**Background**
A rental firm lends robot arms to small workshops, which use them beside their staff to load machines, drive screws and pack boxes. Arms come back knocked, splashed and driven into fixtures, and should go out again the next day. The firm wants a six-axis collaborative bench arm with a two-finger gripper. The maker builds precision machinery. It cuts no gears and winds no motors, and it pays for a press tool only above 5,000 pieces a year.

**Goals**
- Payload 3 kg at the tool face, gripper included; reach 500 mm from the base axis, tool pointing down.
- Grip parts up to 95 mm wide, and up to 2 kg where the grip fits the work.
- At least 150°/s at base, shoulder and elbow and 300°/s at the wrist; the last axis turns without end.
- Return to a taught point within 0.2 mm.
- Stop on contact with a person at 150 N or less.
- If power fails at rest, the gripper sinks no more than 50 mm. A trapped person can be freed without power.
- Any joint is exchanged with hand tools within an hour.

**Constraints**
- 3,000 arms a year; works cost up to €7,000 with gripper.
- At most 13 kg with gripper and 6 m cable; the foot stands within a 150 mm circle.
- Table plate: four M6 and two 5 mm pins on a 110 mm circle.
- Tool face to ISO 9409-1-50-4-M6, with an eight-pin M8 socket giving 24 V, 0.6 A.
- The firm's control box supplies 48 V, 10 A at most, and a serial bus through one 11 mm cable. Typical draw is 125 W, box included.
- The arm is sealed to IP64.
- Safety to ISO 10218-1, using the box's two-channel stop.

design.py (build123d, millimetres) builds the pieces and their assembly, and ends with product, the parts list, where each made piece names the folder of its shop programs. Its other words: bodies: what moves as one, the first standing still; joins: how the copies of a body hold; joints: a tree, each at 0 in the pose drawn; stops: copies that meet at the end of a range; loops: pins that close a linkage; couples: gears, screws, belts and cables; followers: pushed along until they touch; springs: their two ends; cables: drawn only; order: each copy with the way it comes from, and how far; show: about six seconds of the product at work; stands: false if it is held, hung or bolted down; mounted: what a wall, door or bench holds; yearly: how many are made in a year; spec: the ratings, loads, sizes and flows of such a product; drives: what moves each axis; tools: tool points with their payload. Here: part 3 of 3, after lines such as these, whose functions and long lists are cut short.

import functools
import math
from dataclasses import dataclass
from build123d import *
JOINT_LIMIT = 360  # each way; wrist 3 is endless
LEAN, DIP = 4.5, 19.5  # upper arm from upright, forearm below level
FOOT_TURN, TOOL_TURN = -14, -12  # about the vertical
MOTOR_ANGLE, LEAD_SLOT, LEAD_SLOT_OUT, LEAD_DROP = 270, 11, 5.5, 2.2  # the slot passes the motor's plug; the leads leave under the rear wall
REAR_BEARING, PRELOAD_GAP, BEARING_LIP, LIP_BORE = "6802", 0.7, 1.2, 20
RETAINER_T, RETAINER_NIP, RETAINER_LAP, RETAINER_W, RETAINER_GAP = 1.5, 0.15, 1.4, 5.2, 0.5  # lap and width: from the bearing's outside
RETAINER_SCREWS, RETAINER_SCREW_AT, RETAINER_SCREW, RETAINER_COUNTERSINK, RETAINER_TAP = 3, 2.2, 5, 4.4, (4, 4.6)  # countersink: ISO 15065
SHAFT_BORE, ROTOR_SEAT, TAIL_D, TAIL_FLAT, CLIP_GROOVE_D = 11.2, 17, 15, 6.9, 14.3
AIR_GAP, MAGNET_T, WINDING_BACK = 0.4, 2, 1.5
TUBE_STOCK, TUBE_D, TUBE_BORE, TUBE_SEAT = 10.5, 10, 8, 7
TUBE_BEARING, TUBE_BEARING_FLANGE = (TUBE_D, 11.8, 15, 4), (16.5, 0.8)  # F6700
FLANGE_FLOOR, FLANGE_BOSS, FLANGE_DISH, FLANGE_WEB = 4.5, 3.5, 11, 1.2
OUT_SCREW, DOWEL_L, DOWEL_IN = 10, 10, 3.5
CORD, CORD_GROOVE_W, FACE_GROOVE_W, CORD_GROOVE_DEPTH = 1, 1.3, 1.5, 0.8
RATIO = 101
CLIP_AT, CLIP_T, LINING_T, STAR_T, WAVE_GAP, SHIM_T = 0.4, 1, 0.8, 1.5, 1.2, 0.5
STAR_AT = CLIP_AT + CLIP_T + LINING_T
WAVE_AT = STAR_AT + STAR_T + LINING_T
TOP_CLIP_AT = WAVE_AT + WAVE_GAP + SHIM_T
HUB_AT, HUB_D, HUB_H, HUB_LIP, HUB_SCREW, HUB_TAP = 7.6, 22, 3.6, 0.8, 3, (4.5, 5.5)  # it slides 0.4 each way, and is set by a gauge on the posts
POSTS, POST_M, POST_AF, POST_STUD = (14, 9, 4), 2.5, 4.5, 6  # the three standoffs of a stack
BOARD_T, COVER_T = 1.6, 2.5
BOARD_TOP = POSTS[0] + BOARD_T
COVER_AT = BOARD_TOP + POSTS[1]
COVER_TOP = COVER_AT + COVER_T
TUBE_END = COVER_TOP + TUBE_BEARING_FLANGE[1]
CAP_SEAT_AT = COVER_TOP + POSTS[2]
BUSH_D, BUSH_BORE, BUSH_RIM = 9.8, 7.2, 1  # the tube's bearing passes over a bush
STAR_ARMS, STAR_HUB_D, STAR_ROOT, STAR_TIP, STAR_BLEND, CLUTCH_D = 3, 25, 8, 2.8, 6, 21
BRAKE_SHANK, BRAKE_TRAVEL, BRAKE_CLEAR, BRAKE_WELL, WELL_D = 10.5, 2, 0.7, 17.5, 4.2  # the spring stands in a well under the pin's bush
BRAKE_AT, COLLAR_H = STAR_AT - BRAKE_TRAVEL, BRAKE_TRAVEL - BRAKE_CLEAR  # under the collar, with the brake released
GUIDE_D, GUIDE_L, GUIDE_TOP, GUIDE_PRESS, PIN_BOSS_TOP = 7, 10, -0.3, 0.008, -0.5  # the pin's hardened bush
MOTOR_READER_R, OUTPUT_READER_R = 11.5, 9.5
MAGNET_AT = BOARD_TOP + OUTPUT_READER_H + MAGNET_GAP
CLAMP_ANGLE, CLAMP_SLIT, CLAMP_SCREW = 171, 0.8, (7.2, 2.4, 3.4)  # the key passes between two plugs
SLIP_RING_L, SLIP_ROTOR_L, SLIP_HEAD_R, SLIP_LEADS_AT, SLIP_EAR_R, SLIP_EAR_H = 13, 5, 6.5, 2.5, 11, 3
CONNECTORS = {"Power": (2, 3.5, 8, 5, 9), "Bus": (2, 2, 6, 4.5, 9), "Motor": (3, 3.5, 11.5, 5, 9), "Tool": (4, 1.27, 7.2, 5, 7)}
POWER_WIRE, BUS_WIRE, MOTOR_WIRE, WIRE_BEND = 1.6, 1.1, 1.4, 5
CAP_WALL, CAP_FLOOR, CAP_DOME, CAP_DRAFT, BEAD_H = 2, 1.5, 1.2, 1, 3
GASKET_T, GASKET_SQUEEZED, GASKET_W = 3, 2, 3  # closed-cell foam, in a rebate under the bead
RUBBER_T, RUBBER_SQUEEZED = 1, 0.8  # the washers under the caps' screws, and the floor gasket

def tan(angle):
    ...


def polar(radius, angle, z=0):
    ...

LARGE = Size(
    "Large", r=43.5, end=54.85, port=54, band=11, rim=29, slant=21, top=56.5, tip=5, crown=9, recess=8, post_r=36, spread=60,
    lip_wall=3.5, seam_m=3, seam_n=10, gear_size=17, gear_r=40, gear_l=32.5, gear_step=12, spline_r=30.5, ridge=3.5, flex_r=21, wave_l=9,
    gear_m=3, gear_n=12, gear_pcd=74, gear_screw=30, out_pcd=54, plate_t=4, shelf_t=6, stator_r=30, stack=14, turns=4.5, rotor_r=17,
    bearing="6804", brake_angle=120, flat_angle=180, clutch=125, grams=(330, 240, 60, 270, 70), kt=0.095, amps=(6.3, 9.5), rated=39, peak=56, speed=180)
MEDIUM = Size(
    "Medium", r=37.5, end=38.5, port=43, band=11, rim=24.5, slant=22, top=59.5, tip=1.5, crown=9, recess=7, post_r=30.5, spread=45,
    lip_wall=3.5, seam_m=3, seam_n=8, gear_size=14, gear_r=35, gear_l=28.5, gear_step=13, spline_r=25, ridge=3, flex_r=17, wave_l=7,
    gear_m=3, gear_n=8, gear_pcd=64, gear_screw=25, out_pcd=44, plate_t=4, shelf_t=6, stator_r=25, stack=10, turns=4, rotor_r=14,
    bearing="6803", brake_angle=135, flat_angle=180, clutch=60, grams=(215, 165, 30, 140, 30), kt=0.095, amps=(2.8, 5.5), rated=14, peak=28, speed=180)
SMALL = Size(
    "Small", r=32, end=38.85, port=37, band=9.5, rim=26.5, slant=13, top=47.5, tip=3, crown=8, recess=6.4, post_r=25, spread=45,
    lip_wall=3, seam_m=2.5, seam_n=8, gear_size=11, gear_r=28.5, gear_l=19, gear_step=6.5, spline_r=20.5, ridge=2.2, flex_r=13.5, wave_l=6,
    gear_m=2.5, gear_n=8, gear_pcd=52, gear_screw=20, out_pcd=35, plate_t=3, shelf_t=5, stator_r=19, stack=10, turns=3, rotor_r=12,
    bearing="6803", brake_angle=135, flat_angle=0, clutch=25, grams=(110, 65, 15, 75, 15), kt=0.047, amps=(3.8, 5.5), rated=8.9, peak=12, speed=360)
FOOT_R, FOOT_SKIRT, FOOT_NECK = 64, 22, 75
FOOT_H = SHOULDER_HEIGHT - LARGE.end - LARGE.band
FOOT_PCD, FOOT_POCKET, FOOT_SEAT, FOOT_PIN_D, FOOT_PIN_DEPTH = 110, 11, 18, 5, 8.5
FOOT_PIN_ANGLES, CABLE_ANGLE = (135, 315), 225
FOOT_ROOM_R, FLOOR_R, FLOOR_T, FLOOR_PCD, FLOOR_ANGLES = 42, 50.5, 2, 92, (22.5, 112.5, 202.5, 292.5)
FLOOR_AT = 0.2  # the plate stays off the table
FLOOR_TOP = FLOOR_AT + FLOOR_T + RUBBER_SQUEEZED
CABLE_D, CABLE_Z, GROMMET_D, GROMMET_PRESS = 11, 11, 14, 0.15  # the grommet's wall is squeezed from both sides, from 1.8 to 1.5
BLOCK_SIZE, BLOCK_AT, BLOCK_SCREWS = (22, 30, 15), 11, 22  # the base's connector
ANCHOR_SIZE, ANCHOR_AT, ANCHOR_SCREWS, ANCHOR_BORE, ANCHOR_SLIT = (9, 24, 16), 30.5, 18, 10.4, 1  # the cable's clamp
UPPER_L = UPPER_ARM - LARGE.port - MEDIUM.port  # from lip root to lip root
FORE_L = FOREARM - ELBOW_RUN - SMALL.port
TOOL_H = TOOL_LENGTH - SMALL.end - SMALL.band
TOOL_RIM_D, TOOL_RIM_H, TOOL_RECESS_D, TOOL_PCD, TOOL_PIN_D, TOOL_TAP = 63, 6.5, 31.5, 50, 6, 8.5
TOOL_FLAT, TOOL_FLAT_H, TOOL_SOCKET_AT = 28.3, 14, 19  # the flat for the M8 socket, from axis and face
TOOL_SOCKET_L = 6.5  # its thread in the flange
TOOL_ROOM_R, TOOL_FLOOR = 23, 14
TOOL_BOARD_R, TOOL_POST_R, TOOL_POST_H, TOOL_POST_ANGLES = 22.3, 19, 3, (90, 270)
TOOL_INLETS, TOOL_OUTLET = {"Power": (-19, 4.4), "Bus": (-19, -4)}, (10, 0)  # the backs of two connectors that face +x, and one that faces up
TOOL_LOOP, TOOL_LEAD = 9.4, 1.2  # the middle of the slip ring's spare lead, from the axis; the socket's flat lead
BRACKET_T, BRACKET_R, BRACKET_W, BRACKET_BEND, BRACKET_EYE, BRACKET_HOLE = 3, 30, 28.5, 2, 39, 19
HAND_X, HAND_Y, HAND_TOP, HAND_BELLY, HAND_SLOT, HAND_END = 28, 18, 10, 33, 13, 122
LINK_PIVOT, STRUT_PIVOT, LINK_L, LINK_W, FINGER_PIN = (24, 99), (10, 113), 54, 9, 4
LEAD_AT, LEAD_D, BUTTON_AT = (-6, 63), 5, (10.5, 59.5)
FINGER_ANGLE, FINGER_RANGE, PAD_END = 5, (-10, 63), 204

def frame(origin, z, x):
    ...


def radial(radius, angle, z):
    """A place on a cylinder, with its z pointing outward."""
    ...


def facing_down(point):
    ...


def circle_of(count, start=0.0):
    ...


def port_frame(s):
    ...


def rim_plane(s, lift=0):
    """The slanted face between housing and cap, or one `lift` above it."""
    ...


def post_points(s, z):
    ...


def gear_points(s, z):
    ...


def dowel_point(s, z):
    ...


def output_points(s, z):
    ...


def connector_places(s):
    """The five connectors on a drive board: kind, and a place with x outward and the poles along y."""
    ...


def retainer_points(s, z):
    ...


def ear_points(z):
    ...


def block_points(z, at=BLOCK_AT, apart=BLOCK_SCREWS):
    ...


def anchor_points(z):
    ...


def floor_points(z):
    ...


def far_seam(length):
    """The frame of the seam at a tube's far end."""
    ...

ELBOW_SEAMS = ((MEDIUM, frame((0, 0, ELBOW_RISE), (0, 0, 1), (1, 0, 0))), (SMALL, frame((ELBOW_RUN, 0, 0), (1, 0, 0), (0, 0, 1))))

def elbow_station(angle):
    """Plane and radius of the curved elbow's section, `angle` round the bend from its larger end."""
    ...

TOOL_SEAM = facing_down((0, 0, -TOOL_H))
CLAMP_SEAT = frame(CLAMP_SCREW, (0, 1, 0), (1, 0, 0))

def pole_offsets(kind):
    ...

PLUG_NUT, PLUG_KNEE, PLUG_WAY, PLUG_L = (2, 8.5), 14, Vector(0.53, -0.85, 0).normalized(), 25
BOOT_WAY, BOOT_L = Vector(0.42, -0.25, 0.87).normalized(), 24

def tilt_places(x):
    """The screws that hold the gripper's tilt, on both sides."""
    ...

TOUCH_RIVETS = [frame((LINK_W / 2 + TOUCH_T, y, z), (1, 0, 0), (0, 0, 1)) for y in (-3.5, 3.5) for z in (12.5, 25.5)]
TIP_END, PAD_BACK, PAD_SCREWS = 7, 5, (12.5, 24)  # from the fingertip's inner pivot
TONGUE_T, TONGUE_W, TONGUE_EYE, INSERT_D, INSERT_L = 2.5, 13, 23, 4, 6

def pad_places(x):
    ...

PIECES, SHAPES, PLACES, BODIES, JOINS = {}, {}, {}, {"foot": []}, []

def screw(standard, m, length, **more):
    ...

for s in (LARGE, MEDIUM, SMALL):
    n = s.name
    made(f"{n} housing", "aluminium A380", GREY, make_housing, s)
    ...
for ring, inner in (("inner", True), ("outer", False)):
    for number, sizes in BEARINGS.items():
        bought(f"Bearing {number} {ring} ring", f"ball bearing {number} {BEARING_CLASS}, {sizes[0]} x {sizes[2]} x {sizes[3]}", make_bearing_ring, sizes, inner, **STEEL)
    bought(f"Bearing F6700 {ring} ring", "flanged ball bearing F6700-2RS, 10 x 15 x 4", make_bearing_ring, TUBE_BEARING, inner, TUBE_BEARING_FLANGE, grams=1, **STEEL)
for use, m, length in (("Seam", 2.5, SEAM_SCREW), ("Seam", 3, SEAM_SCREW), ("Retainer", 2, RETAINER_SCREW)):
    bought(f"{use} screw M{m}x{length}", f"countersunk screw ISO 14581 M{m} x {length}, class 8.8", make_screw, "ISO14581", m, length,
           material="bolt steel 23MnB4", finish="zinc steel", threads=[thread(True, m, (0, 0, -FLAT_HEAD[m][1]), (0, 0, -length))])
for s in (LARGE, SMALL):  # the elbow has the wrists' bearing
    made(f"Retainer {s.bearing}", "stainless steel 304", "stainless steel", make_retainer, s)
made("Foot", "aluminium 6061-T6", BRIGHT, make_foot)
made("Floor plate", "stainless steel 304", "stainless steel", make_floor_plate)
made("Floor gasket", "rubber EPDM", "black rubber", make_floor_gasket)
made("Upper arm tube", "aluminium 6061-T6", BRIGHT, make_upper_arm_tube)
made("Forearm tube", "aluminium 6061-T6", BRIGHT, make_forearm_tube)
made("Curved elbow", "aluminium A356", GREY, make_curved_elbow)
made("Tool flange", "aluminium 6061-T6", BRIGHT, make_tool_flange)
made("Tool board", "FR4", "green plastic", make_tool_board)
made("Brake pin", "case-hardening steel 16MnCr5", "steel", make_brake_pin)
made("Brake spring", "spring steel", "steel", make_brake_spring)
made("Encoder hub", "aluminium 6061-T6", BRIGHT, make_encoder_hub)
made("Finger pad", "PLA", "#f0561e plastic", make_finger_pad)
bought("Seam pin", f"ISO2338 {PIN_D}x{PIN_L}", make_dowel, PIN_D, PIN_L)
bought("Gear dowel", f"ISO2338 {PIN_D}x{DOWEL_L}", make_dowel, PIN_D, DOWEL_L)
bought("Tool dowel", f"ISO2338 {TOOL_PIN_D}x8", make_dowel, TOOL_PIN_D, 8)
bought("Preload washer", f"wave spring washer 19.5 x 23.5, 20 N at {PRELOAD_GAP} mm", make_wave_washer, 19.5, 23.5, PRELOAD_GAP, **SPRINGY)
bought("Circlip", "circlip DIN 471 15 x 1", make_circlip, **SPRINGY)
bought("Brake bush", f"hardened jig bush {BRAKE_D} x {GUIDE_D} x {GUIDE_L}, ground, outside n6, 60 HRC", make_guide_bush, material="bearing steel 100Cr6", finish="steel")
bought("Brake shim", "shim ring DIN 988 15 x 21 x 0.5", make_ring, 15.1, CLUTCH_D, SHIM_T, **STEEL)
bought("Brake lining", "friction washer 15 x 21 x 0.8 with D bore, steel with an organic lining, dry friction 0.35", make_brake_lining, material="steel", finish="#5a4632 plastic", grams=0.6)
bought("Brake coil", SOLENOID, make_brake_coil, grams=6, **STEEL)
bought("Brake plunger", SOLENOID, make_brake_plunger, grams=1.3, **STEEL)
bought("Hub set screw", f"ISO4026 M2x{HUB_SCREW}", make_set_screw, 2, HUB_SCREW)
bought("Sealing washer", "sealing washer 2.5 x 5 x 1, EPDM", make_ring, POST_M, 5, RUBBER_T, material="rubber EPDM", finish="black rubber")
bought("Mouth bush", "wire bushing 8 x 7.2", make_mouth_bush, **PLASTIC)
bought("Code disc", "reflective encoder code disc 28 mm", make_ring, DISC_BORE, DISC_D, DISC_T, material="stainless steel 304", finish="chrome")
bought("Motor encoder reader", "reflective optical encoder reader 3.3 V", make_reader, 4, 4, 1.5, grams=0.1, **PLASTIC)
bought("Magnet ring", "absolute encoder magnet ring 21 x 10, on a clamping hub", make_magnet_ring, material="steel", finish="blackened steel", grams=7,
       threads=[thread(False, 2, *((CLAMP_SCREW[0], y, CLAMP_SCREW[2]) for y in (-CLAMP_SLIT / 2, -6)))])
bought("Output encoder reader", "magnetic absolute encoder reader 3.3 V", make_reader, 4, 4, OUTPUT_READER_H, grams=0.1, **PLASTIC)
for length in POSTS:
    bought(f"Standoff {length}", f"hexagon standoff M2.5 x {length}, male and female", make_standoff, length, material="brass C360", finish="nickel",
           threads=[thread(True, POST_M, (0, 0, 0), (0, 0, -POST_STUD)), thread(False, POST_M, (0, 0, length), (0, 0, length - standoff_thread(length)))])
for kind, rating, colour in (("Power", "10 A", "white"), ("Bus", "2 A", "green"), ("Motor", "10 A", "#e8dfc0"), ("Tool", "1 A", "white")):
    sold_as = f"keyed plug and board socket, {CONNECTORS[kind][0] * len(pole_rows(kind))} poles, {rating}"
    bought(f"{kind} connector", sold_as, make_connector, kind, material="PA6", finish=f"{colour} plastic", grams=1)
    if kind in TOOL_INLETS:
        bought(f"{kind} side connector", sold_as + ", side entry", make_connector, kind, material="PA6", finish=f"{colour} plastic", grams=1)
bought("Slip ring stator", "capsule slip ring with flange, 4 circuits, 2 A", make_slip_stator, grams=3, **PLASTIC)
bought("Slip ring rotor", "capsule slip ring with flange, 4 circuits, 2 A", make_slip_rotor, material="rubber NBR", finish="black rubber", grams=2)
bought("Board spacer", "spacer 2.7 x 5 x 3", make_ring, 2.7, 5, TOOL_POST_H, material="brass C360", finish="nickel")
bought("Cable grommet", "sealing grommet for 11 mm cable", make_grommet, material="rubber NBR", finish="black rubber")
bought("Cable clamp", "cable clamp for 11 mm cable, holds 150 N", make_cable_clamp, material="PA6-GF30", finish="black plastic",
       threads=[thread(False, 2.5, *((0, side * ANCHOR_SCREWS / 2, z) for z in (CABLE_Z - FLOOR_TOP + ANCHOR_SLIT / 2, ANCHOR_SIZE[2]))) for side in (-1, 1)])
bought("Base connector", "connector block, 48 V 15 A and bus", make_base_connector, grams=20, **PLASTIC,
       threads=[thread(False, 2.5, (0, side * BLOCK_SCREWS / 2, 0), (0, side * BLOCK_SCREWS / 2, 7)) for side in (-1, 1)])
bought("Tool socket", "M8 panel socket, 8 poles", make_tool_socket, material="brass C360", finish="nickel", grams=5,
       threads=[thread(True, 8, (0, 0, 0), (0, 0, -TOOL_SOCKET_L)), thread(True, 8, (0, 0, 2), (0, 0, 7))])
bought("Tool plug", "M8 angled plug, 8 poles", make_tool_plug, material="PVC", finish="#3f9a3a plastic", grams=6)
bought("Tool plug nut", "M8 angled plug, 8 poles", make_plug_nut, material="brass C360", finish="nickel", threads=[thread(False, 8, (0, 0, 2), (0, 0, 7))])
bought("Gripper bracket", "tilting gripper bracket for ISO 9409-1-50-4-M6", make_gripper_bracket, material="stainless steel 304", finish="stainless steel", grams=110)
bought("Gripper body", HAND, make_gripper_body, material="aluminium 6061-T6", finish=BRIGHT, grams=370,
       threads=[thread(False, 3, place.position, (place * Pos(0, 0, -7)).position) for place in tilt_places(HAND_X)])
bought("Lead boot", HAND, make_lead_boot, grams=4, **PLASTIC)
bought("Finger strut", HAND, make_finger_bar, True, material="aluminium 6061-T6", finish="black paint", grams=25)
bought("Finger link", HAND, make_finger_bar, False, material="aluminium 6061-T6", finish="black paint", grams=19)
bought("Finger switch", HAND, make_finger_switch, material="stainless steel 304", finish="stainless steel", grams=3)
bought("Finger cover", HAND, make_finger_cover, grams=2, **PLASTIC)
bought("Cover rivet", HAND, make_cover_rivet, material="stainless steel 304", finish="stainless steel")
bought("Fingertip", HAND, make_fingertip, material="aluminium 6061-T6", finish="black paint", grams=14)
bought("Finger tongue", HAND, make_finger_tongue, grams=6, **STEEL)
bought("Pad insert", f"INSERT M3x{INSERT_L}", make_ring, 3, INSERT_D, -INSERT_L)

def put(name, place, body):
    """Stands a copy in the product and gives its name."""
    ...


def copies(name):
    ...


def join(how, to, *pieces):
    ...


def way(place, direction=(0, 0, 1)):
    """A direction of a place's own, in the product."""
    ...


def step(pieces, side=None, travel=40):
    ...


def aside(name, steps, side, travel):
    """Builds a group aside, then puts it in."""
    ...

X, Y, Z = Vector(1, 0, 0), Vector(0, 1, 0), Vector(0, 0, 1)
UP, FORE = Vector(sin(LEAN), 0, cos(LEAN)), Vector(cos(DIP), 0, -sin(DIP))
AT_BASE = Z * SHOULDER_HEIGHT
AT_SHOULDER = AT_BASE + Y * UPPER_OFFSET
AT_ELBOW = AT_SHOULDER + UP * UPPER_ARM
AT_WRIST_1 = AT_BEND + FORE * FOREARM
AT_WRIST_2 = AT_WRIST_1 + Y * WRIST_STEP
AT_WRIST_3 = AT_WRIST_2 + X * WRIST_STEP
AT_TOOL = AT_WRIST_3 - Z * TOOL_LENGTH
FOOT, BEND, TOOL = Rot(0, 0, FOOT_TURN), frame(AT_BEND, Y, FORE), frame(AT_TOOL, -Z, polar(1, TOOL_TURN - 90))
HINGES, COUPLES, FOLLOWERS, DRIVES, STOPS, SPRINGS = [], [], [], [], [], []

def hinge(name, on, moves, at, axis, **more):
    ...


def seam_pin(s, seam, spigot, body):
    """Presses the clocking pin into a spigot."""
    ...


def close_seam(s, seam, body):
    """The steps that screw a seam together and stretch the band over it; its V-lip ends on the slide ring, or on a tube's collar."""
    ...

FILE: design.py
class Module:
    """One joint: its housing is on the link `case`, its output flange sits in `seam` on the link `out`."""

    def __init__(self, name, s, place, case, seam, out, inboard, travel):
        self.name, self.s, self.place, self.case, self.seam, self.out = name, s, place, case, seam, out
        self.port, self.back = place * port_frame(s), way(place)
        self.rotor_body, self.pin_body, self.plunger_body = f"{name} rotor", f"{name} brake pin", f"{name} brake plunger"
        self.flat = Rot(0, 0, s.flat_angle)
        outboard, axis = (out, -self.back) if inboard == case else (case, self.back)
        hinge(name, inboard, outboard, place.position, axis, **({"range": list(travel)} if travel else {}))
        hinge(f"{name} motor", case, self.rotor_body, place.position, -self.back)
        self.steps = [*self.motor(), *self.gear(), *self.brake(), *self.electronics(), *self.tube_end(endless=travel is None)]
        COUPLES.append({"follows": f"{name} motor", "drive": name, "ratio": RATIO, "between": [self.wave, self.spline if inboard == case else self.flexspline], "unit": True})
        DRIVES.append({"joint": name, "by": [self.stator, self.rotor], "rated": s.rated, "peak": s.peak, "speed": s.speed, "brake": True})

    def put(self, name, z=0, body=None, at=Location()):
        sized = f"{self.s.name} {name}"
        return put(sized if sized in PIECES else name, self.place * Pos(0, 0, z) * at, body or self.case)

    def bearing(self, number, z):
        return self.put(f"Bearing {number} inner ring", z, self.rotor_body), self.put(f"Bearing {number} outer ring", z)

    def motor(self):
        s, back, spin = self.s, self.back, self.rotor_body
        self.housing, self.stator = self.put("housing"), self.put("stator", s.z_stack)
        self.shaft, self.rotor = self.put("motor shaft", 0, spin, self.flat), self.put("rotor", s.z_stack, spin)
        washer = self.put("Preload washer", s.deck - BEARING_LIP - PRELOAD_GAP)
        rear, self.front = self.bearing(REAR_BEARING, s.z_rear), self.bearing(s.bearing, s.z_front)
        join("glue", self.housing, self.stator)
        join("glue", self.shaft, self.rotor)
        join("press", self.shaft, rear[0], self.front[0])  # the rear bearing slides in the housing, and comes out with the shaft
        dowel = self.put("Gear dowel", at=Pos(dowel_point(s, s.z_shelf + DOWEL_IN - DOWEL_L)))
        bush = self.put("Brake bush", GUIDE_TOP - GUIDE_L, at=Pos(polar(s.brake_r, s.brake_angle, s.deck)))
        join("press", self.housing, dowel, bush)
        shaft = [step(self.shaft), step(self.rotor, back, 60), step(rear, back, 30), *self.adapter()]
        return [step(self.housing), step(bush, back, 50), step(dowel, -back, 50), step(washer, -back, 80), step(self.stator, -back, 80),
                *aside(f"{self.name} shaft", shaft, -back, 100)]

    def adapter(self):
        """The front bearing is clamped in the adapter plate, then pressed on the shaft by its inner ring, before the seal covers this."""
        s, back, z = self.s, self.back, self.s.z_front + self.s.bearing_w
        plate, retainer = self.put("adapter plate", s.z_gear), self.put(f"Retainer {s.bearing}", z)
        screws = [self.put(f"Retainer screw M2x{RETAINER_SCREW}", at=Pos(p)) for p in retainer_points(s, z + RETAINER_T)]
        seal, flange_ring = self.put("motor seal", s.z_gear - 0.3, at=Rot(180, 0, 0)), self.put("flange O-ring", s.z_gear + CORD_GROOVE_DEPTH / 2)
        join("press", plate, seal, self.front[1])
        clamped = [step(plate), step(self.front, back, 10), step(retainer, back, 10), step(screws, back, 10)]
        return [*aside(f"{self.name} adapter", clamped, -back, 60), step([seal, flange_ring], -back, 40)]

    def gear(self):
        s, back, seam, out = self.s, self.back, self.seam, self.out
        self.flexspline, self.wave = self.put("flexspline"), self.put("wave generator", 0, self.rotor_body)
        screws = [self.put(screw("ISO4762", s.gear_m, s.gear_screw), at=facing_down(p)) for p in gear_points(s, s.z_out + s.gear_step)]
        turned_with = seam * Pos(0, 0, s.band + s.end)  # the module's frame, turned with the output
        self.spline, flange = put(f"{s.name} circular spline", turned_with, out), put(f"{s.name} output flange", seam, out)
        self.tube = put(f"{s.name} wire tube", turned_with * Pos(0, 0, s.z_tube), out)
        mouth = put("Mouth bush", turned_with * Pos(0, 0, s.z_tube - FLANGE_WEB), out)
        nose_seal = put(f"{s.name} output seal", turned_with * Pos(0, 0, s.z_out + 0.5), out)
        o_ring = put(f"{s.name} O-ring", turned_with * Pos(0, 0, s.z_out + 1 + CORD_GROOVE_W / 2), out)
        slide_ring = put(f"{s.name} slide ring", seam * Pos(0, 0, s.band_room), out)
        bolts = [put(screw("ISO4762", s.gear_m, OUT_SCREW), turned_with * facing_down(p), out) for p in output_points(s, s.z_out - FLANGE_FLOOR)]
        join("press", self.shaft, self.wave)
        join("press", flange, nose_seal, self.tube)
        join("glue", flange, mouth)
        output = [step(flange), step(o_ring, back, 10), step(nose_seal, back, 10), step(self.tube, back, 15), step(mouth, -back, 15), seam_pin(s, seam, flange, out)]
        return [step([self.flexspline, self.spline, self.wave], -back, 50), step(screws, -back, 50), step(slide_ring, -back, 10),
                *aside(f"{self.name} output", output, -back, 120), step(bolts, -back, 20)]

    def brake(self):
        s, back, spin, name = self.s, self.back, self.rotor_body, f"{self.name} brake"
        seat = Pos(polar(s.brake_r, s.brake_angle, s.deck))
        spring, pin = self.put("Brake spring", -BRAKE_WELL, at=seat), self.put("Brake pin", BRAKE_AT, self.pin_body, seat)
        self.solenoid = coil, plunger = self.put("Brake coil", BOARD_TOP, at=seat), self.put("Brake plunger", BOARD_TOP, self.plunger_body, seat)
        clips = [self.put("Circlip", s.deck + z, spin, self.flat) for z in (CLIP_AT, TOP_CLIP_AT)]
        linings = [self.put("Brake lining", s.deck + z - LINING_T, spin, self.flat) for z in (STAR_AT, WAVE_AT)]
        star = self.put("brake star", s.deck + STAR_AT, f"{name} star", Rot(0, 0, s.brake_angle + 180 / STAR_ARMS))
        washer, shim = self.put("brake wave spring", s.deck + WAVE_AT, spin), self.put("Brake shim", s.deck + WAVE_AT + WAVE_GAP, spin)
        join("snap", self.shaft, *clips)
        # A slip clutch: nothing works it but the pin, when the brake falls in at speed or the joint is forced round.
        hinge(f"{name} slip", spin, f"{name} star", self.place.position, back, holds_by=[linings[1], star])
        point = lambda z: list((self.place * seat * Pos(0, 0, z)).position)
        slide = {"type": "slide", "on": self.case, "axis": list(back), "range": [0, BRAKE_TRAVEL]}
        # Current holds the plunger on the coil's pole; without it the spring lifts pin and plunger up to the can's roof.
        HINGES.extend([{"name": name, "moves": self.plunger_body, "at": point(BOARD_TOP), "holds_by": [coil, plunger], **slide},
                       {"name": f"{name} pin", "moves": self.pin_body, "at": point(0), **slide}])
        FOLLOWERS.append({"joint": f"{name} pin", "between": [pin, plunger], "toward": 1})
        STOPS.extend({"joint": name, "at": end, "between": [plunger, coil]} for end in slide["range"])
        SPRINGS.append({"copy": spring, "from": [self.case, point(-BRAKE_WELL)], "to": [self.pin_body, point(BRAKE_AT - BRAKE_SHANK)]})
        return [step(piece, back, 60) for piece in (spring, pin, clips[0], linings[0], star, linings[1], washer, shim, clips[1])]

    def standoffs(self, length, z):
        s = self.s
        return step([self.put(f"Standoff {length}", s.deck + z, at=Rot(0, 0, angle) * Pos(s.post_r, 0)) for angle in s.post_angles], self.back, 50)

    def electronics(self):
        s, back, spin = self.s, self.back, self.rotor_body
        hub, disc = self.put("Encoder hub", s.deck + HUB_AT, spin, self.flat), self.put("Code disc", s.deck + HUB_AT + HUB_H, spin)
        on_flat = self.flat * radial(TAIL_FLAT + HUB_SCREW, 0, s.deck + HUB_AT + HUB_H / 2)
        set_screw = self.put("Hub set screw", 0, spin, on_flat)
        board = self.put("drive board", s.deck + POSTS[0])
        under = self.put("Motor encoder reader", s.deck + POSTS[0], at=facing_down(polar(MOTOR_READER_R, 180)))
        above = [self.put("Output encoder reader", s.deck + BOARD_TOP, at=Pos(polar(OUTPUT_READER_R, 180))),
                 *(self.put(f"{kind} connector", s.deck + BOARD_TOP, at=place) for kind, place in connector_places(s).values())]
        collar = Pos(0, 0, s.deck + MAGNET_AT) * Rot(0, 0, CLAMP_ANGLE)
        magnet, clamp_screw = self.put("Magnet ring", 0, self.out, collar), self.put(screw("ISO4762", 2, 6), 0, self.out, collar * CLAMP_SEAT)
        cover = self.put("cover plate", s.deck + COVER_AT)
        bearing = [self.put(f"Bearing F6700 {ring} ring", s.deck + TUBE_END - TUBE_BEARING[3], body) for ring, body in (("inner", self.out), ("outer", self.case))]
        join("glue", hub, disc)
        join("solder", board, under, self.solenoid[0], *above)
        join("clamp", self.tube, magnet)
        join("glue", cover, bearing[1])
        join("press", self.tube, bearing[0])
        return [*aside(f"{self.name} encoder", [step(hub), step(disc, back, 10)], back, 50), step(set_screw, way(self.place * on_flat), 6), self.standoffs(POSTS[0], 0),
                *aside(f"{self.name} board", [step(board), step(under, -back, 10), step(above, back, 15), step(self.solenoid, back, 15)], back, 50),
                self.standoffs(POSTS[1], BOARD_TOP), step(magnet, back, 30), step(clamp_screw, way(self.place * collar * CLAMP_SEAT), 12),
                *aside(f"{self.name} cover", [step(cover), step(bearing, back, 10)], back, 30), self.standoffs(POSTS[2], COVER_TOP)]

    def tube_end(self, endless):
        """A bush for the wires that twist in the tube, or the slip ring."""
        s, z = self.s, self.s.deck + COVER_TOP
        if not endless:
            bush = self.put("Mouth bush", 0, self.out, facing_down((0, 0, s.deck + TUBE_END)))
            join("glue", self.tube, bush)
            return [step(bush, self.back, 10)]
        stator, rotor = self.put("Slip ring stator", z), self.put("Slip ring rotor", z, self.out)
        screws = [self.put(screw("ISO4762", 2, 6), at=Pos(p)) for p in ear_points(z + SLIP_EAR_H)]
        join("press", self.tube, rotor)
        return [step([stator, rotor], self.back, 30), step(screws, self.back, 12)]

    def mount(self, side):
        return aside(self.name, self.steps, side, 30)

    def close_cap(self):
        s = self.s
        gasket, cap = self.put("cap gasket", at=Location(rim_plane(s)) * Pos(GASKET_SQUEEZED / 2 * tan(s.slant), 0)), self.put("cap")
        seats = post_points(s, s.deck + CAP_SEAT_AT + CAP_FLOOR)
        washers = [self.put("Sealing washer", at=Pos(p)) for p in seats]  # they come on the screws, which are tightened only until the rubber is squeezed
        screws = [self.put(screw("ISO7380", POST_M, 5, finish="stainless steel"), RUBBER_SQUEEZED, at=Pos(p)) for p in seats]
        return [step(gasket, self.back, 60), step(cap, self.back, 60), step(washers, self.back, 20), step(screws, self.back, 20)]


def turns_from(angle):
    return -JOINT_LIMIT - angle, JOINT_LIMIT - angle


def next_module(name, before, place, case, travel):
    return Module(name, before.s, place, case, before.port, before.case, before.case, travel)


BASE = Module("base", LARGE, frame(AT_BASE, Z, Y), "link 1", FOOT * Pos(0, 0, FOOT_H), "foot", "foot", turns_from(90 - FOOT_TURN - (CABLE_ANGLE - 180)))
SHOULDER = next_module("shoulder", BASE, frame(AT_SHOULDER, Y, UP), "link 2", turns_from(LEAN - 90))
ELBOW = Module("elbow", MEDIUM, frame(AT_ELBOW, Y, -UP), "link 2", BEND * ELBOW_SEAMS[0][1], "link 3", "link 2", turns_from(LEAN - 90 - DIP))
FORE_SEAM = BEND * ELBOW_SEAMS[1][1]
WRIST_1 = Module("wrist 1", SMALL, frame(AT_WRIST_1, -Y, -FORE), "link 3", frame(AT_WRIST_2, -X, -Y) * port_frame(SMALL), "link 4", "link 3", turns_from(-90 - DIP))
WRIST_2 = Module("wrist 2", SMALL, frame(AT_WRIST_2, -X, -Y), "link 4", frame(AT_WRIST_3, Z, -X) * port_frame(SMALL), "link 5", "link 4", turns_from(90))
WRIST_3 = Module("wrist 3", SMALL, frame(AT_WRIST_3, Z, -X), "link 5", TOOL * TOOL_SEAM, "link 6", "link 5", None)
MODULES = (BASE, SHOULDER, ELBOW, WRIST_1, WRIST_2, WRIST_3)


def build_foot():
    foot, plate = put("Foot", FOOT, "foot"), put("Floor plate", FOOT * Pos(0, 0, FLOOR_AT), "foot")
    gasket, outlet = put("Floor gasket", FOOT * Pos(0, 0, FLOOR_AT + FLOOR_T), "foot"), FOOT * radial(FOOT_R, CABLE_ANGLE, CABLE_Z)
    grommet, block = put("Cable grommet", outlet, "foot"), put("Base connector", BLOCK, "foot")
    clamp = put("Cable clamp", BLOCK * Pos(ANCHOR_AT - BLOCK_AT, 0), "foot")
    block_screws, clamp_screws, floor_screws = ([put(screw("ISO10642", 2.5, length), FOOT * facing_down(p), "foot") for p in points(FLOOR_AT)]
                                                for points, length in ((block_points, 8), (anchor_points, 16), (floor_points, 8)))
    join("snap", foot, grommet)
    floor = [step(plate), step(gasket, Z, 10), step([block, clamp], Z, 10), step(block_screws + clamp_screws, -Z, 20)]
    return aside("foot", [step(foot), step(grommet, way(outlet), 40), *aside("floor", floor, -Z, 30), step(floor_screws, -Z, 12)], Z, 10)


def build_tube(name, seam, length, near, far, body):
    tube = put(name, seam, body)
    return aside(name.lower(), [step(tube), seam_pin(near, seam, tube, body), seam_pin(far, seam * far_seam(length), tube, body)], way(seam), 30)


def tool_connector_place(kind):
    return TOOL_BOARD * frame((*TOOL_INLETS[kind], BOARD_T + CONNECTORS[kind][3] / 2), X, -Z)


def build_tool():
    inward, body = way(TOOL_BOARD), "link 6"
    flange, board, socket = put("Tool flange", TOOL, body), put("Tool board", TOOL_BOARD, body), put("Tool socket", TOOL_SOCKET, body)
    posts = [TOOL_BOARD * Pos(polar(TOOL_POST_R, angle)) for angle in TOOL_POST_ANGLES]
    spacers = [put("Board spacer", post * Pos(0, 0, -TOOL_POST_H), body) for post in posts]
    screws = [put(screw("ISO4762", POST_M, 10), post * Pos(0, 0, BOARD_T), body) for post in posts]
    connectors = [*(put(f"{kind} side connector", tool_connector_place(kind), body) for kind in TOOL_INLETS), put("Tool connector", TOOL_BOARD * Pos(*TOOL_OUTLET, BOARD_T), body)]
    join("solder", board, *connectors)
    return aside("tool end", [step(flange), step(spacers, inward), *aside("tool board", [step(board), step(connectors, inward, 10)], inward, 40),
                              step(screws, inward), step(socket, way(TOOL_SOCKET), 12)], -inward, 30)


LOOPS = []


def build_pad(name, tip, body):
    pad, outward = put("Finger pad", tip, body), way(tip, (1, 0, 0))
    inserts = [put("Pad insert", tip * place, body) for place in pad_places(PAD_BACK)]
    screws = [put(screw("ISO10642", 3, 8, finish="stainless steel"), tip * place, body) for place in pad_places(PAD_BACK + TONGUE_T)]
    join("press", pad, *inserts)
    return [*aside(name, [step(pad), step(inserts, outward, 10)], way(tip), 35), step(screws, outward, 12)]


def build_gripper():
    body, out = "link 6", way(TOOL)
    dowel, bracket = put("Tool dowel", TOOL * Pos(TOOL_PCD / 2, 0, -5.2), body), put("Gripper bracket", TOOL, body)
    bolts = [put(screw("ISO7380", 6, 10), TOOL * Pos(polar(TOOL_PCD / 2, angle, BRACKET_T)), body) for angle in circle_of(4, 0.5)]
    unit, pads = [put("Gripper body", TOOL, body), put("Lead boot", BOOT, body)], []
    for name, side in (("grip", TOOL), ("far finger", TOOL * Rot(0, 0, 180))):
        axis, lean = way(side, (0, 1, 0)), Rot(0, FINGER_ANGLE, 0)
        strut, link = (side * Pos(x, 0, z) * lean for x, z in (STRUT_PIVOT, LINK_PIVOT))
        tip = strut * Pos(0, 0, LINK_L) * lean.inverse()
        unit += [put("Finger strut", strut, f"{name} strut"), *(put(piece, link, f"{name} link") for piece in ("Finger link", "Finger cover", "Finger switch")),
                 *(put("Cover rivet", link * place, f"{name} link") for place in TOUCH_RIVETS),
                 *(put(piece, tip, f"{name} tip") for piece in ("Fingertip", "Finger tongue"))]
        pads += build_pad(f"{name} pad", tip, f"{name} tip")
        hinge(name, body, f"{name} strut", strut.position, axis, **({"range": list(FINGER_RANGE)} if name == "grip" else {}))
        hinge(f"{name} link", body, f"{name} link", link.position, axis)
        hinge(f"{name} tip", f"{name} strut", f"{name} tip", tip.position, axis)
        LOOPS.append({"between": [f"{name} link", f"{name} tip"], "at": list((link * Pos(0, 0, LINK_L)).position), "axis": list(axis)})
    COUPLES.append({"follows": "far finger", "drive": "grip", "ratio": 1, "between": ["Finger strut-2", "Finger strut-1"], "unit": True})
    DRIVES.append({"joint": "grip", "by": ["Gripper body-1", "Finger strut-1"], "rated": 2.2, "peak": 4.4, "speed": 70, "brake": True})
    join("press", bracket, dowel)
    tilt = [put(screw("ISO7380", 3, 8, finish="stainless steel"), TOOL * place, body) for place in tilt_places(HAND_X + BRACKET_T)]
    front = way(TOOL, (1, 0, 0))
    return [*aside("bracket", [step(bracket), step(dowel, -out, 12)], out, 12), step(bolts, out, 60), step(unit, out, 60),
            step(tilt[:4], front, 12), step(tilt[4:], -front, 12), *pads, step([put(piece, TOOL_SOCKET, body) for piece in ("Tool plug", "Tool plug nut")], front, 12)]


BLOCK = FOOT * Rot(0, 0, CABLE_ANGLE) * Pos(BLOCK_AT, 0, FLOOR_TOP)
TOOL_BOARD, TOOL_SOCKET = TOOL * facing_down((0, 0, -TOOL_FLOOR - TOOL_POST_H)), TOOL * radial(TOOL_FLAT, 0, -TOOL_SOCKET_AT)
BOOT = TOOL * frame((HAND_X, *LEAD_AT), X, Z)
ORDER = [
    *build_foot(),
    *BASE.mount(Z), *close_seam(LARGE, BASE.seam, "foot"),
    *SHOULDER.mount(Y), *close_seam(LARGE, BASE.port, "link 1"),
    *build_tube("Upper arm tube", SHOULDER.port, UPPER_L, LARGE, MEDIUM, "link 2"), *close_seam(LARGE, SHOULDER.port, "link 2"),
    *ELBOW.mount(UP), *close_seam(MEDIUM, ELBOW.port, "link 2"),
    step(put("Curved elbow", BEND, "link 3"), -Y, 30), *close_seam(MEDIUM, ELBOW.seam, "link 3"),
    *build_tube("Forearm tube", FORE_SEAM, FORE_L, SMALL, SMALL, "link 3"), *close_seam(SMALL, FORE_SEAM, "link 3"),
    *WRIST_1.mount(FORE), *close_seam(SMALL, WRIST_1.port, "link 3"),
    *WRIST_2.mount(Y), *close_seam(SMALL, WRIST_2.port, "link 4"),
    *WRIST_3.mount(X), *close_seam(SMALL, WRIST_3.port, "link 5"),
    *build_tool(), *close_seam(SMALL, WRIST_3.seam, "link 6"),
    *(action for module in MODULES for action in module.close_cap()),
    *build_gripper(),
]

# ================================================================ Wiring
# Rails
#   48 V, 10 A peak: control box, which has the fuse > base cable > base connector > red and black pair (0.75 mm2), from board to board
#     (at peak torque and full speed the three sizes draw 7, 4.5 and 4 A from it; the control box keeps the sum under 10 A)
#   12 V, 0.1 A, and from it 3.3 V, 0.1 A (both processors, bus, encoders): two step-down converters on each drive board
#   12 V, 20 mA for the gate drivers: from the 12 V through a high-side switch, which is off unless the monitor holds it on
#   24 V, 0.6 A: made from 48 V on the tool board, behind the slip ring > M8 socket > gripper
# Each joint
#   motor (9.5, 5.5 or 5.5 A peak): the board's three-phase bridge > motor connector > yellow, green and blue leads
#   brake coil (160 ohm): soldered to the board, behind two low-side transistors in series, one for each processor;
#     48 V and 0.3 A for 50 ms, then pulsed down to 55 mA and 0.5 W
#   motor and output encoder readers: soldered to the board, on the timer and serial inputs of both processors
#   monitor: a second processor, which checks commands, reports, encoders and currents; it can set the brake and switch off the gate drivers.
#     The logic stays alive and the monitor holds its fault; both processors measure the gate drivers' supply, and the first reports it
#   commands: RS-485 on the white and black pair, from board to board, with its terminator on the tool board
# Stop: the two-channel button is on the control box, which brakes the arm on its motors and then cuts the 48 V. Under 38 V a divider
#   switches each board's 12 V off, with no processor's help; a coasting motor gives 30 V, so the bridges open and the springs set all brakes.
# Each wire: connector, pole, diameter, colour, its lane across a wire tube and its place at the tube's rear end
WIRES = (("power", 1, POWER_WIRE, "red", 2.4, (-1, 1.3)), ("power", 0, POWER_WIRE, "black", 0.6, (1, 1.3)),
         ("bus", 1, BUS_WIRE, "white", -1, (-0.2, -1.7)), ("bus", 0, BUS_WIRE, "black", -2.3, (-1.6, -0.9)))


def route(body, place, *points):
    """Points of a cable as (point, direction) in a place's own coordinates."""
    return [[body, list((place * Pos(point)).position), list(way(place, Vector(direction).normalized()))] for point, direction in points]


def backwards(points):
    return [[body, point, [-v for v in direction]] for body, point, direction in reversed(points)]


def pole_point(s, connector, pole):
    kind, place = connector_places(s)[connector]
    return (place * Pos(0, pole_offsets(kind)[pole], s.deck + BOARD_TOP + CONNECTORS[kind][4])).position


def through_port(m, wire):
    """From a plug, over the board's edge, down behind the wall and out through the window."""
    s, (kind, pole, _, _, lane, _), bend = m.s, wire, WIRE_BEND
    plug, level = pole_point(s, f"port {kind}", pole), 4 if s is MEDIUM else 0
    return route(m.case, m.place, (plug, Z), (plug + Vector(bend, 0, bend), X), (plug + X * 2 * bend, -Z),
                 ((s.wire_r, lane, level + bend), -Z), ((s.wire_r + bend, lane, level), X))


def from_centre(m, wire):
    """From the wire tube's bush, over the cover plate and down into a plug."""
    s, (kind, pole, *_, spot), bend = m.s, wire, WIRE_BEND
    start, plug = Vector(*spot, s.deck + TUBE_END + BUSH_RIM), pole_point(s, f"centre {kind}", pole)
    above = Vector(plug.X, plug.Y, start.Z)
    out = (above - start).normalized()
    return route(m.case, m.place, (start, Z), (start + (out + Z) * bend, out), (above + (Z - out) * bend, out), (above, -Z), (plug, -Z))


def from_slip_ring(m, wire):
    """From the side of the slip ring's head, over the cover plate and down into a plug."""
    plug, level = pole_point(m.s, f"centre {wire[0]}", wire[1]), Z * (m.s.deck + COVER_TOP + SLIP_LEADS_AT)
    out = polar(1, connector_places(m.s)[f"centre {wire[0]}"][1].orientation.Z)
    above = Vector(plug.X, plug.Y) + level
    return route(m.case, m.place, (above - out * (above.dot(out) - SLIP_HEAD_R), out), (above - out * WIRE_BEND, out), (plug, -Z))


def service_loop(wire):
    """From the wire tube once round the tool flange's pocket: 65 mm to spare, so that the plugs go in before the seam is closed."""
    kind, pole, lane, bend = wire[0].title(), wire[1], wire[4], WIRE_BEND
    x, y = TOOL_INLETS[kind]
    plug = Vector(x + CONNECTORS[kind][4], y + pole_offsets(kind)[pole], BOARD_T + CONNECTORS[kind][3] / 2)
    mouth = TOOL_H - TOOL_FLOOR - TOOL_POST_H + SMALL.face + 0.5 - TUBE_SEAT - FLANGE_WEB - BUSH_RIM
    side, level = math.copysign(1, y), mouth - bend
    middle, far, low = side * TOOL_LOOP, 2 * side * TOOL_LOOP - lane, Vector(0, plug.Y, plug.Z + 1)
    back = Vector(0, far, level)
    return route("link 6", TOOL_BOARD, ((0, lane, mouth), -Z), ((-bend, lane, level), -X), ((-bend - abs(middle - lane), middle, level), Y * side), ((-bend, far, level), X),
                 (back, X), ((back + low) / 2 + X * (back - low).length / 2, low - back), (low, -X), (plug, -X))


def socket_lead():
    """From the M8 socket, up and over into the tool connector."""
    start, plug = Vector(TOOL_FLAT - TOOL_SOCKET_L, 0, TOOL_SOCKET_AT - TOOL_FLOOR - TOOL_POST_H + 1.5), Vector(*TOOL_OUTLET, BOARD_T + CONNECTORS["Tool"][4])
    bend = (start.X - plug.X) / 3
    return route("link 6", TOOL_BOARD, (start, -X), (start + (Z - X) * bend, Z), (plug + X * 2 * bend, Z), (plug + (X + Z) * bend, -X), (plug, -Z))


def tube_mouth(m, wire):
    return route(m.out, m.seam, ((0, wire[4], m.s.face - 0.5 - TUBE_SEAT), Z), ((0, wire[4], m.s.face + 7.5), Z))


def through_joint(m, wire):
    """From the output side through the wire tube, where it twists, to the board."""
    return tube_mouth(m, wire) + from_centre(m, wire)


def through_bend(wire):
    stations = [elbow_station(angle)[0] for angle in (30, 60, 90)]
    return route("link 3", BEND, *((plane.origin + Y * wire[4], -plane.z_dir if plane.z_dir.X < 0 else plane.z_dir) for plane in stations))

def wire_runs(wire):
    lane, spot = wire[4:]
    block = route("foot", BLOCK, ((4 - BLOCK_AT, 3 * lane, BLOCK_SIZE[2]), Z))
    slip_rotor = route("link 6", WRIST_3.place, ((*spot, SMALL.deck + COVER_TOP - SLIP_RING_L - SLIP_ROTOR_L), -Z))
    return [block + through_joint(BASE, wire),
            through_port(BASE, wire) + through_joint(SHOULDER, wire),
            through_port(SHOULDER, wire) + route("link 2", SHOULDER.port, ((0, lane, UPPER_L / 2), Z)) + backwards(through_port(ELBOW, wire)),
            backwards(through_joint(ELBOW, wire)) + through_bend(wire) + backwards(through_port(WRIST_1, wire)),
            backwards(through_joint(WRIST_1, wire)) + backwards(through_port(WRIST_2, wire)),
            backwards(through_joint(WRIST_2, wire)) + backwards(through_port(WRIST_3, wire)),
            from_slip_ring(WRIST_3, wire),
            slip_rotor + backwards(tube_mouth(WRIST_3, wire)) + service_loop(wire)]


def motor_lead(m, phase):
    """From the winding outward under the rear wall, up behind the fence, past the board's edge and into the plug."""
    s, bend, out = m.s, WIRE_BEND, polar(1, MOTOR_ANGLE)
    plug = pole_point(s, "motor", phase)
    edge = plug + out * 2 * bend
    low = Vector(edge.X, edge.Y, s.z_rear - LEAD_DROP)
    winding = math.sqrt((s.stator_r - WINDING_BACK) ** 2 - pole_offsets("Motor")[phase] ** 2)
    return route(m.case, m.place, (low - out * (s.wire_r - winding), out), (low - out * bend, out), (low + Z * bend, Z), (edge, Z), (plug + (out + Z) * bend, -out), (plug, -Z))


def cable(d, colour, points):
    return {"d": d, "finish": f"{colour} rubber", "through": points}


CABLES = [
    cable(CABLE_D, "#d9d6c8", route("foot", BLOCK, ((BLOCK_SIZE[0] / 2, 0, CABLE_Z - FLOOR_TOP), X), ((FOOT_R + 3 - BLOCK_AT, 0, CABLE_Z - FLOOR_TOP), X))
          + route("foot", Location(), ((-100, -41, CABLE_D / 2 + 1), (-1, 0.05, 0)), ((-170, -28, CABLE_D / 2), (-1, 0.25, 0)))),
    *(cable(wire[2], wire[3], run) for wire in WIRES for run in wire_runs(wire)),
    *(cable(MOTOR_WIRE, colour, motor_lead(m, phase)) for m in MODULES for phase, colour in enumerate(("yellow", "green", "blue"))),
    cable(TOOL_LEAD, "grey", socket_lead()),
    cable(LEAD_D, "black", route("link 6", TOOL_SOCKET, (Z * PLUG_KNEE + PLUG_WAY * PLUG_L, PLUG_WAY))
          + route("link 6", TOOL, ((60, 55, 10), (0.35, 0.7, 0.6)), ((75, 76, 52), (0.1, 0, 1)), ((76, 46, 91), (-0.1, -1, 0.15)))
          + route("link 6", BOOT, (Z * 2.5 + BOOT_WAY * BOOT_L, -BOOT_WAY))),
]

if __name__ == "__main__":
    assembly = Compound(children=[
        *copies("Large housing"),  # Large housing
        *copies("Large cap"),  # Large cap
        *copies("Large cap gasket"),  # Large cap gasket
        *copies("Large band"),  # Large band
        *copies("Large slide ring"),  # Large slide ring
        *copies("Large output flange"),  # Large output flange
        *copies("Large wire tube"),  # Large wire tube
        *copies("Large adapter plate"),  # Large adapter plate
        *copies("Large motor shaft"),  # Large motor shaft
        *copies("Large brake star"),  # Large brake star
        *copies("Large cover plate"),  # Large cover plate
        *copies("Large drive board"),  # Large drive board
        *copies("Large flexspline"),  # Large flexspline
        *copies("Large circular spline"),  # Large circular spline
        *copies("Large wave generator"),  # Large wave generator
        *copies("Large stator"),  # Large stator
        *copies("Large rotor"),  # Large rotor
        *copies("Large O-ring"),  # Large O-ring
        *copies("Large flange O-ring"),  # Large flange O-ring
        *copies("Large brake wave spring"),  # Large brake wave spring
        *copies("Large motor seal"),  # Large motor seal
        *copies("Large output seal"),  # Large output seal
        *copies("Medium housing"),  # Medium housing
        *copies("Medium cap"),  # Medium cap
        *copies("Medium cap gasket"),  # Medium cap gasket
        *copies("Medium band"),  # Medium band
        *copies("Medium slide ring"),  # Medium slide ring
        *copies("Medium output flange"),  # Medium output flange
        *copies("Medium wire tube"),  # Medium wire tube
        *copies("Medium adapter plate"),  # Medium adapter plate
        *copies("Medium motor shaft"),  # Medium motor shaft
        *copies("Medium brake star"),  # Medium brake star
        *copies("Medium cover plate"),  # Medium cover plate
        *copies("Medium drive board"),  # Medium drive board
        *copies("Medium flexspline"),  # Medium flexspline
        *copies("Medium circular spline"),  # Medium circular spline
        *copies("Medium wave generator"),  # Medium wave generator
        *copies("Medium stator"),  # Medium stator
        *copies("Medium rotor"),  # Medium rotor
        *copies("Medium O-ring"),  # Medium O-ring
        *copies("Medium flange O-ring"),  # Medium flange O-ring
        *copies("Medium brake wave spring"),  # Medium brake wave spring
        *copies("Medium motor seal"),  # Medium motor seal
        *copies("Medium output seal"),  # Medium output seal
        *copies("Small housing"),  # Small housing
        *copies("Small cap"),  # Small cap
        *copies("Small cap gasket"),  # Small cap gasket
        *copies("Small band"),  # Small band
        *copies("Small slide ring"),  # Small slide ring
        *copies("Small output flange"),  # Small output flange
        *copies("Small wire tube"),  # Small wire tube
        *copies("Small adapter plate"),  # Small adapter plate
        *copies("Small motor shaft"),  # Small motor shaft
        *copies("Small brake star"),  # Small brake star
        *copies("Small cover plate"),  # Small cover plate
        *copies("Small drive board"),  # Small drive board
        *copies("Small flexspline"),  # Small flexspline
        *copies("Small circular spline"),  # Small circular spline
        *copies("Small wave generator"),  # Small wave generator
        *copies("Small stator"),  # Small stator
        *copies("Small rotor"),  # Small rotor
        *copies("Small O-ring"),  # Small O-ring
        *copies("Small flange O-ring"),  # Small flange O-ring
        *copies("Small brake wave spring"),  # Small brake wave spring
        *copies("Small motor seal"),  # Small motor seal
        *copies("Small output seal"),  # Small output seal
        *copies("Bearing 6802 inner ring"),  # Bearing 6802 inner ring
        *copies("Bearing 6803 inner ring"),  # Bearing 6803 inner ring
        *copies("Bearing 6804 inner ring"),  # Bearing 6804 inner ring
        *copies("Bearing F6700 inner ring"),  # Bearing F6700 inner ring
        *copies("Bearing 6802 outer ring"),  # Bearing 6802 outer ring
        *copies("Bearing 6803 outer ring"),  # Bearing 6803 outer ring
        *copies("Bearing 6804 outer ring"),  # Bearing 6804 outer ring
        *copies("Bearing F6700 outer ring"),  # Bearing F6700 outer ring
        *copies("Seam screw M2.5x8"),  # Seam screw M2.5x8
        *copies("Seam screw M3x8"),  # Seam screw M3x8
        *copies("Retainer screw M2x5"),  # Retainer screw M2x5
        *copies("Retainer 6804"),  # Retainer 6804
        *copies("Retainer 6803"),  # Retainer 6803
        *copies("Foot"),  # Foot
        *copies("Floor plate"),  # Floor plate
        *copies("Floor gasket"),  # Floor gasket
        *copies("Upper arm tube"),  # Upper arm tube
        *copies("Forearm tube"),  # Forearm tube
        *copies("Curved elbow"),  # Curved elbow
        *copies("Tool flange"),  # Tool flange
        *copies("Tool board"),  # Tool board
        *copies("Brake pin"),  # Brake pin
        *copies("Brake spring"),  # Brake spring
        *copies("Encoder hub"),  # Encoder hub
        *copies("Finger pad"),  # Finger pad
        *copies("Seam pin"),  # Seam pin
        *copies("Gear dowel"),  # Gear dowel
        *copies("Tool dowel"),  # Tool dowel
        *copies("Preload washer"),  # Preload washer
        *copies("Circlip"),  # Circlip
        *copies("Brake bush"),  # Brake bush
        *copies("Brake shim"),  # Brake shim
        *copies("Brake lining"),  # Brake lining
        *copies("Brake coil"),  # Brake coil
        *copies("Brake plunger"),  # Brake plunger
        *copies("Hub set screw"),  # Hub set screw
        *copies("Sealing washer"),  # Sealing washer
        *copies("Mouth bush"),  # Mouth bush
        *copies("Code disc"),  # Code disc
        *copies("Motor encoder reader"),  # Motor encoder reader
        *copies("Magnet ring"),  # Magnet ring
        *copies("Output encoder reader"),  # Output encoder reader
        *copies("Standoff 14"),  # Standoff 14
        *copies("Standoff 9"),  # Standoff 9
        *copies("Standoff 4"),  # Standoff 4
        *copies("Power connector"),  # Power connector
        *copies("Power side connector"),  # Power side connector
        *copies("Bus connector"),  # Bus connector
        *copies("Bus side connector"),  # Bus side connector
        *copies("Motor connector"),  # Motor connector
        *copies("Tool connector"),  # Tool connector
        *copies("Slip ring stator"),  # Slip ring stator
        *copies("Slip ring rotor"),  # Slip ring rotor
        *copies("Board spacer"),  # Board spacer
        *copies("Cable grommet"),  # Cable grommet
        *copies("Cable clamp"),  # Cable clamp
        *copies("Base connector"),  # Base connector
        *copies("Tool socket"),  # Tool socket
        *copies("Tool plug"),  # Tool plug
        *copies("Tool plug nut"),  # Tool plug nut
        *copies("Gripper bracket"),  # Gripper bracket
        *copies("Gripper body"),  # Gripper body
        *copies("Lead boot"),  # Lead boot
        *copies("Finger strut"),  # Finger strut
        *copies("Finger link"),  # Finger link
        *copies("Finger cover"),  # Finger cover
        *copies("Finger switch"),  # Finger switch
        *copies("Cover rivet"),  # Cover rivet
        *copies("Fingertip"),  # Fingertip
        *copies("Finger tongue"),  # Finger tongue
        *copies("Pad insert"),  # Pad insert
        *copies("Cap screw M3x30"),  # Cap screw M3x30
        *copies("Cap screw M3x10"),  # Cap screw M3x10
        *copies("Cap screw M2x6"),  # Cap screw M2x6
        *copies("Cap screw M3x25"),  # Cap screw M3x25
        *copies("Cap screw M2.5x10"),  # Cap screw M2.5x10
        *copies("Cap screw M2.5x20"),  # Cap screw M2.5x20
        *copies("Countersunk screw M2.5x8"),  # Countersunk screw M2.5x8
        *copies("Countersunk screw M2.5x16"),  # Countersunk screw M2.5x16
        *copies("Button screw M2.5x5"),  # Button screw M2.5x5
        *copies("Button screw M6x10"),  # Button screw M6x10
        *copies("Countersunk screw M3x8"),  # Countersunk screw M3x8
        *copies("Button screw M3x8"),  # Button screw M3x8
    ])

product = {
    "name": "Six-axis collaborative robot arm, 3 kg, with two-finger gripper",
    "yearly": 3000,
    "pieces": PIECES,
    "bodies": BODIES,
    "joins": JOINS,
    "joints": HINGES,
    "couples": COUPLES,
    "followers": FOLLOWERS,
    "loops": LOOPS,
    "stops": STOPS,
    "springs": SPRINGS,
    "drives": DRIVES,
    # The arm is rated at its flange, the hand for 2 kg in a grip that fits the work; that much in the pads asks 7.6, 18.5 and 34 N m of wrist 1, elbow and shoulder.
    # With the forearm level the elbow then works over its gear's limit for the mean of a cycle, and at half its limit for the repeated peak.
    "tools": [{"on": "Tool flange-1", "at": list(AT_TOOL), "payload_kg": 3}],
    "cables": CABLES,
    "order": ORDER,
    "show": [
        {"move": {"grip": 45}, "seconds": 0.7},
        {"move": {"shoulder": 4, "elbow": -2, "wrist 1": 2}, "seconds": 0.6},
        {"move": {"grip": -2}, "seconds": 0.7},
        {"move": {"base": -35, "shoulder": -12, "elbow": 30, "wrist 1": -10, "wrist 2": 50, "wrist 3": 120}, "seconds": 1.4},
        {"move": {"base": -70, "shoulder": 18, "elbow": 18, "wrist 1": 0, "wrist 2": 0, "wrist 3": 180}, "seconds": 1.3},
        {"move": {"grip": 45}, "seconds": 0.7},
        {"move": {"base": 0, "shoulder": 0, "elbow": 0, "wrist 1": 0, "wrist 2": 0, "wrist 3": 0, "grip": 0}, "seconds": 1.4},
    ],
    "stands": False,
    "mounted": ["Foot-1"],
    "spec": {
        "grams": 11000 + 650,  # arm with its 6 m cable, and gripper
        "volts": 48,
        "watts": 125,
        "ip": 64,
        "mates": [["Foot-1", f"PCD {FOOT_PCD}"], ["Tool flange-1", f"PCD {TOOL_PCD}"]],
    },
}
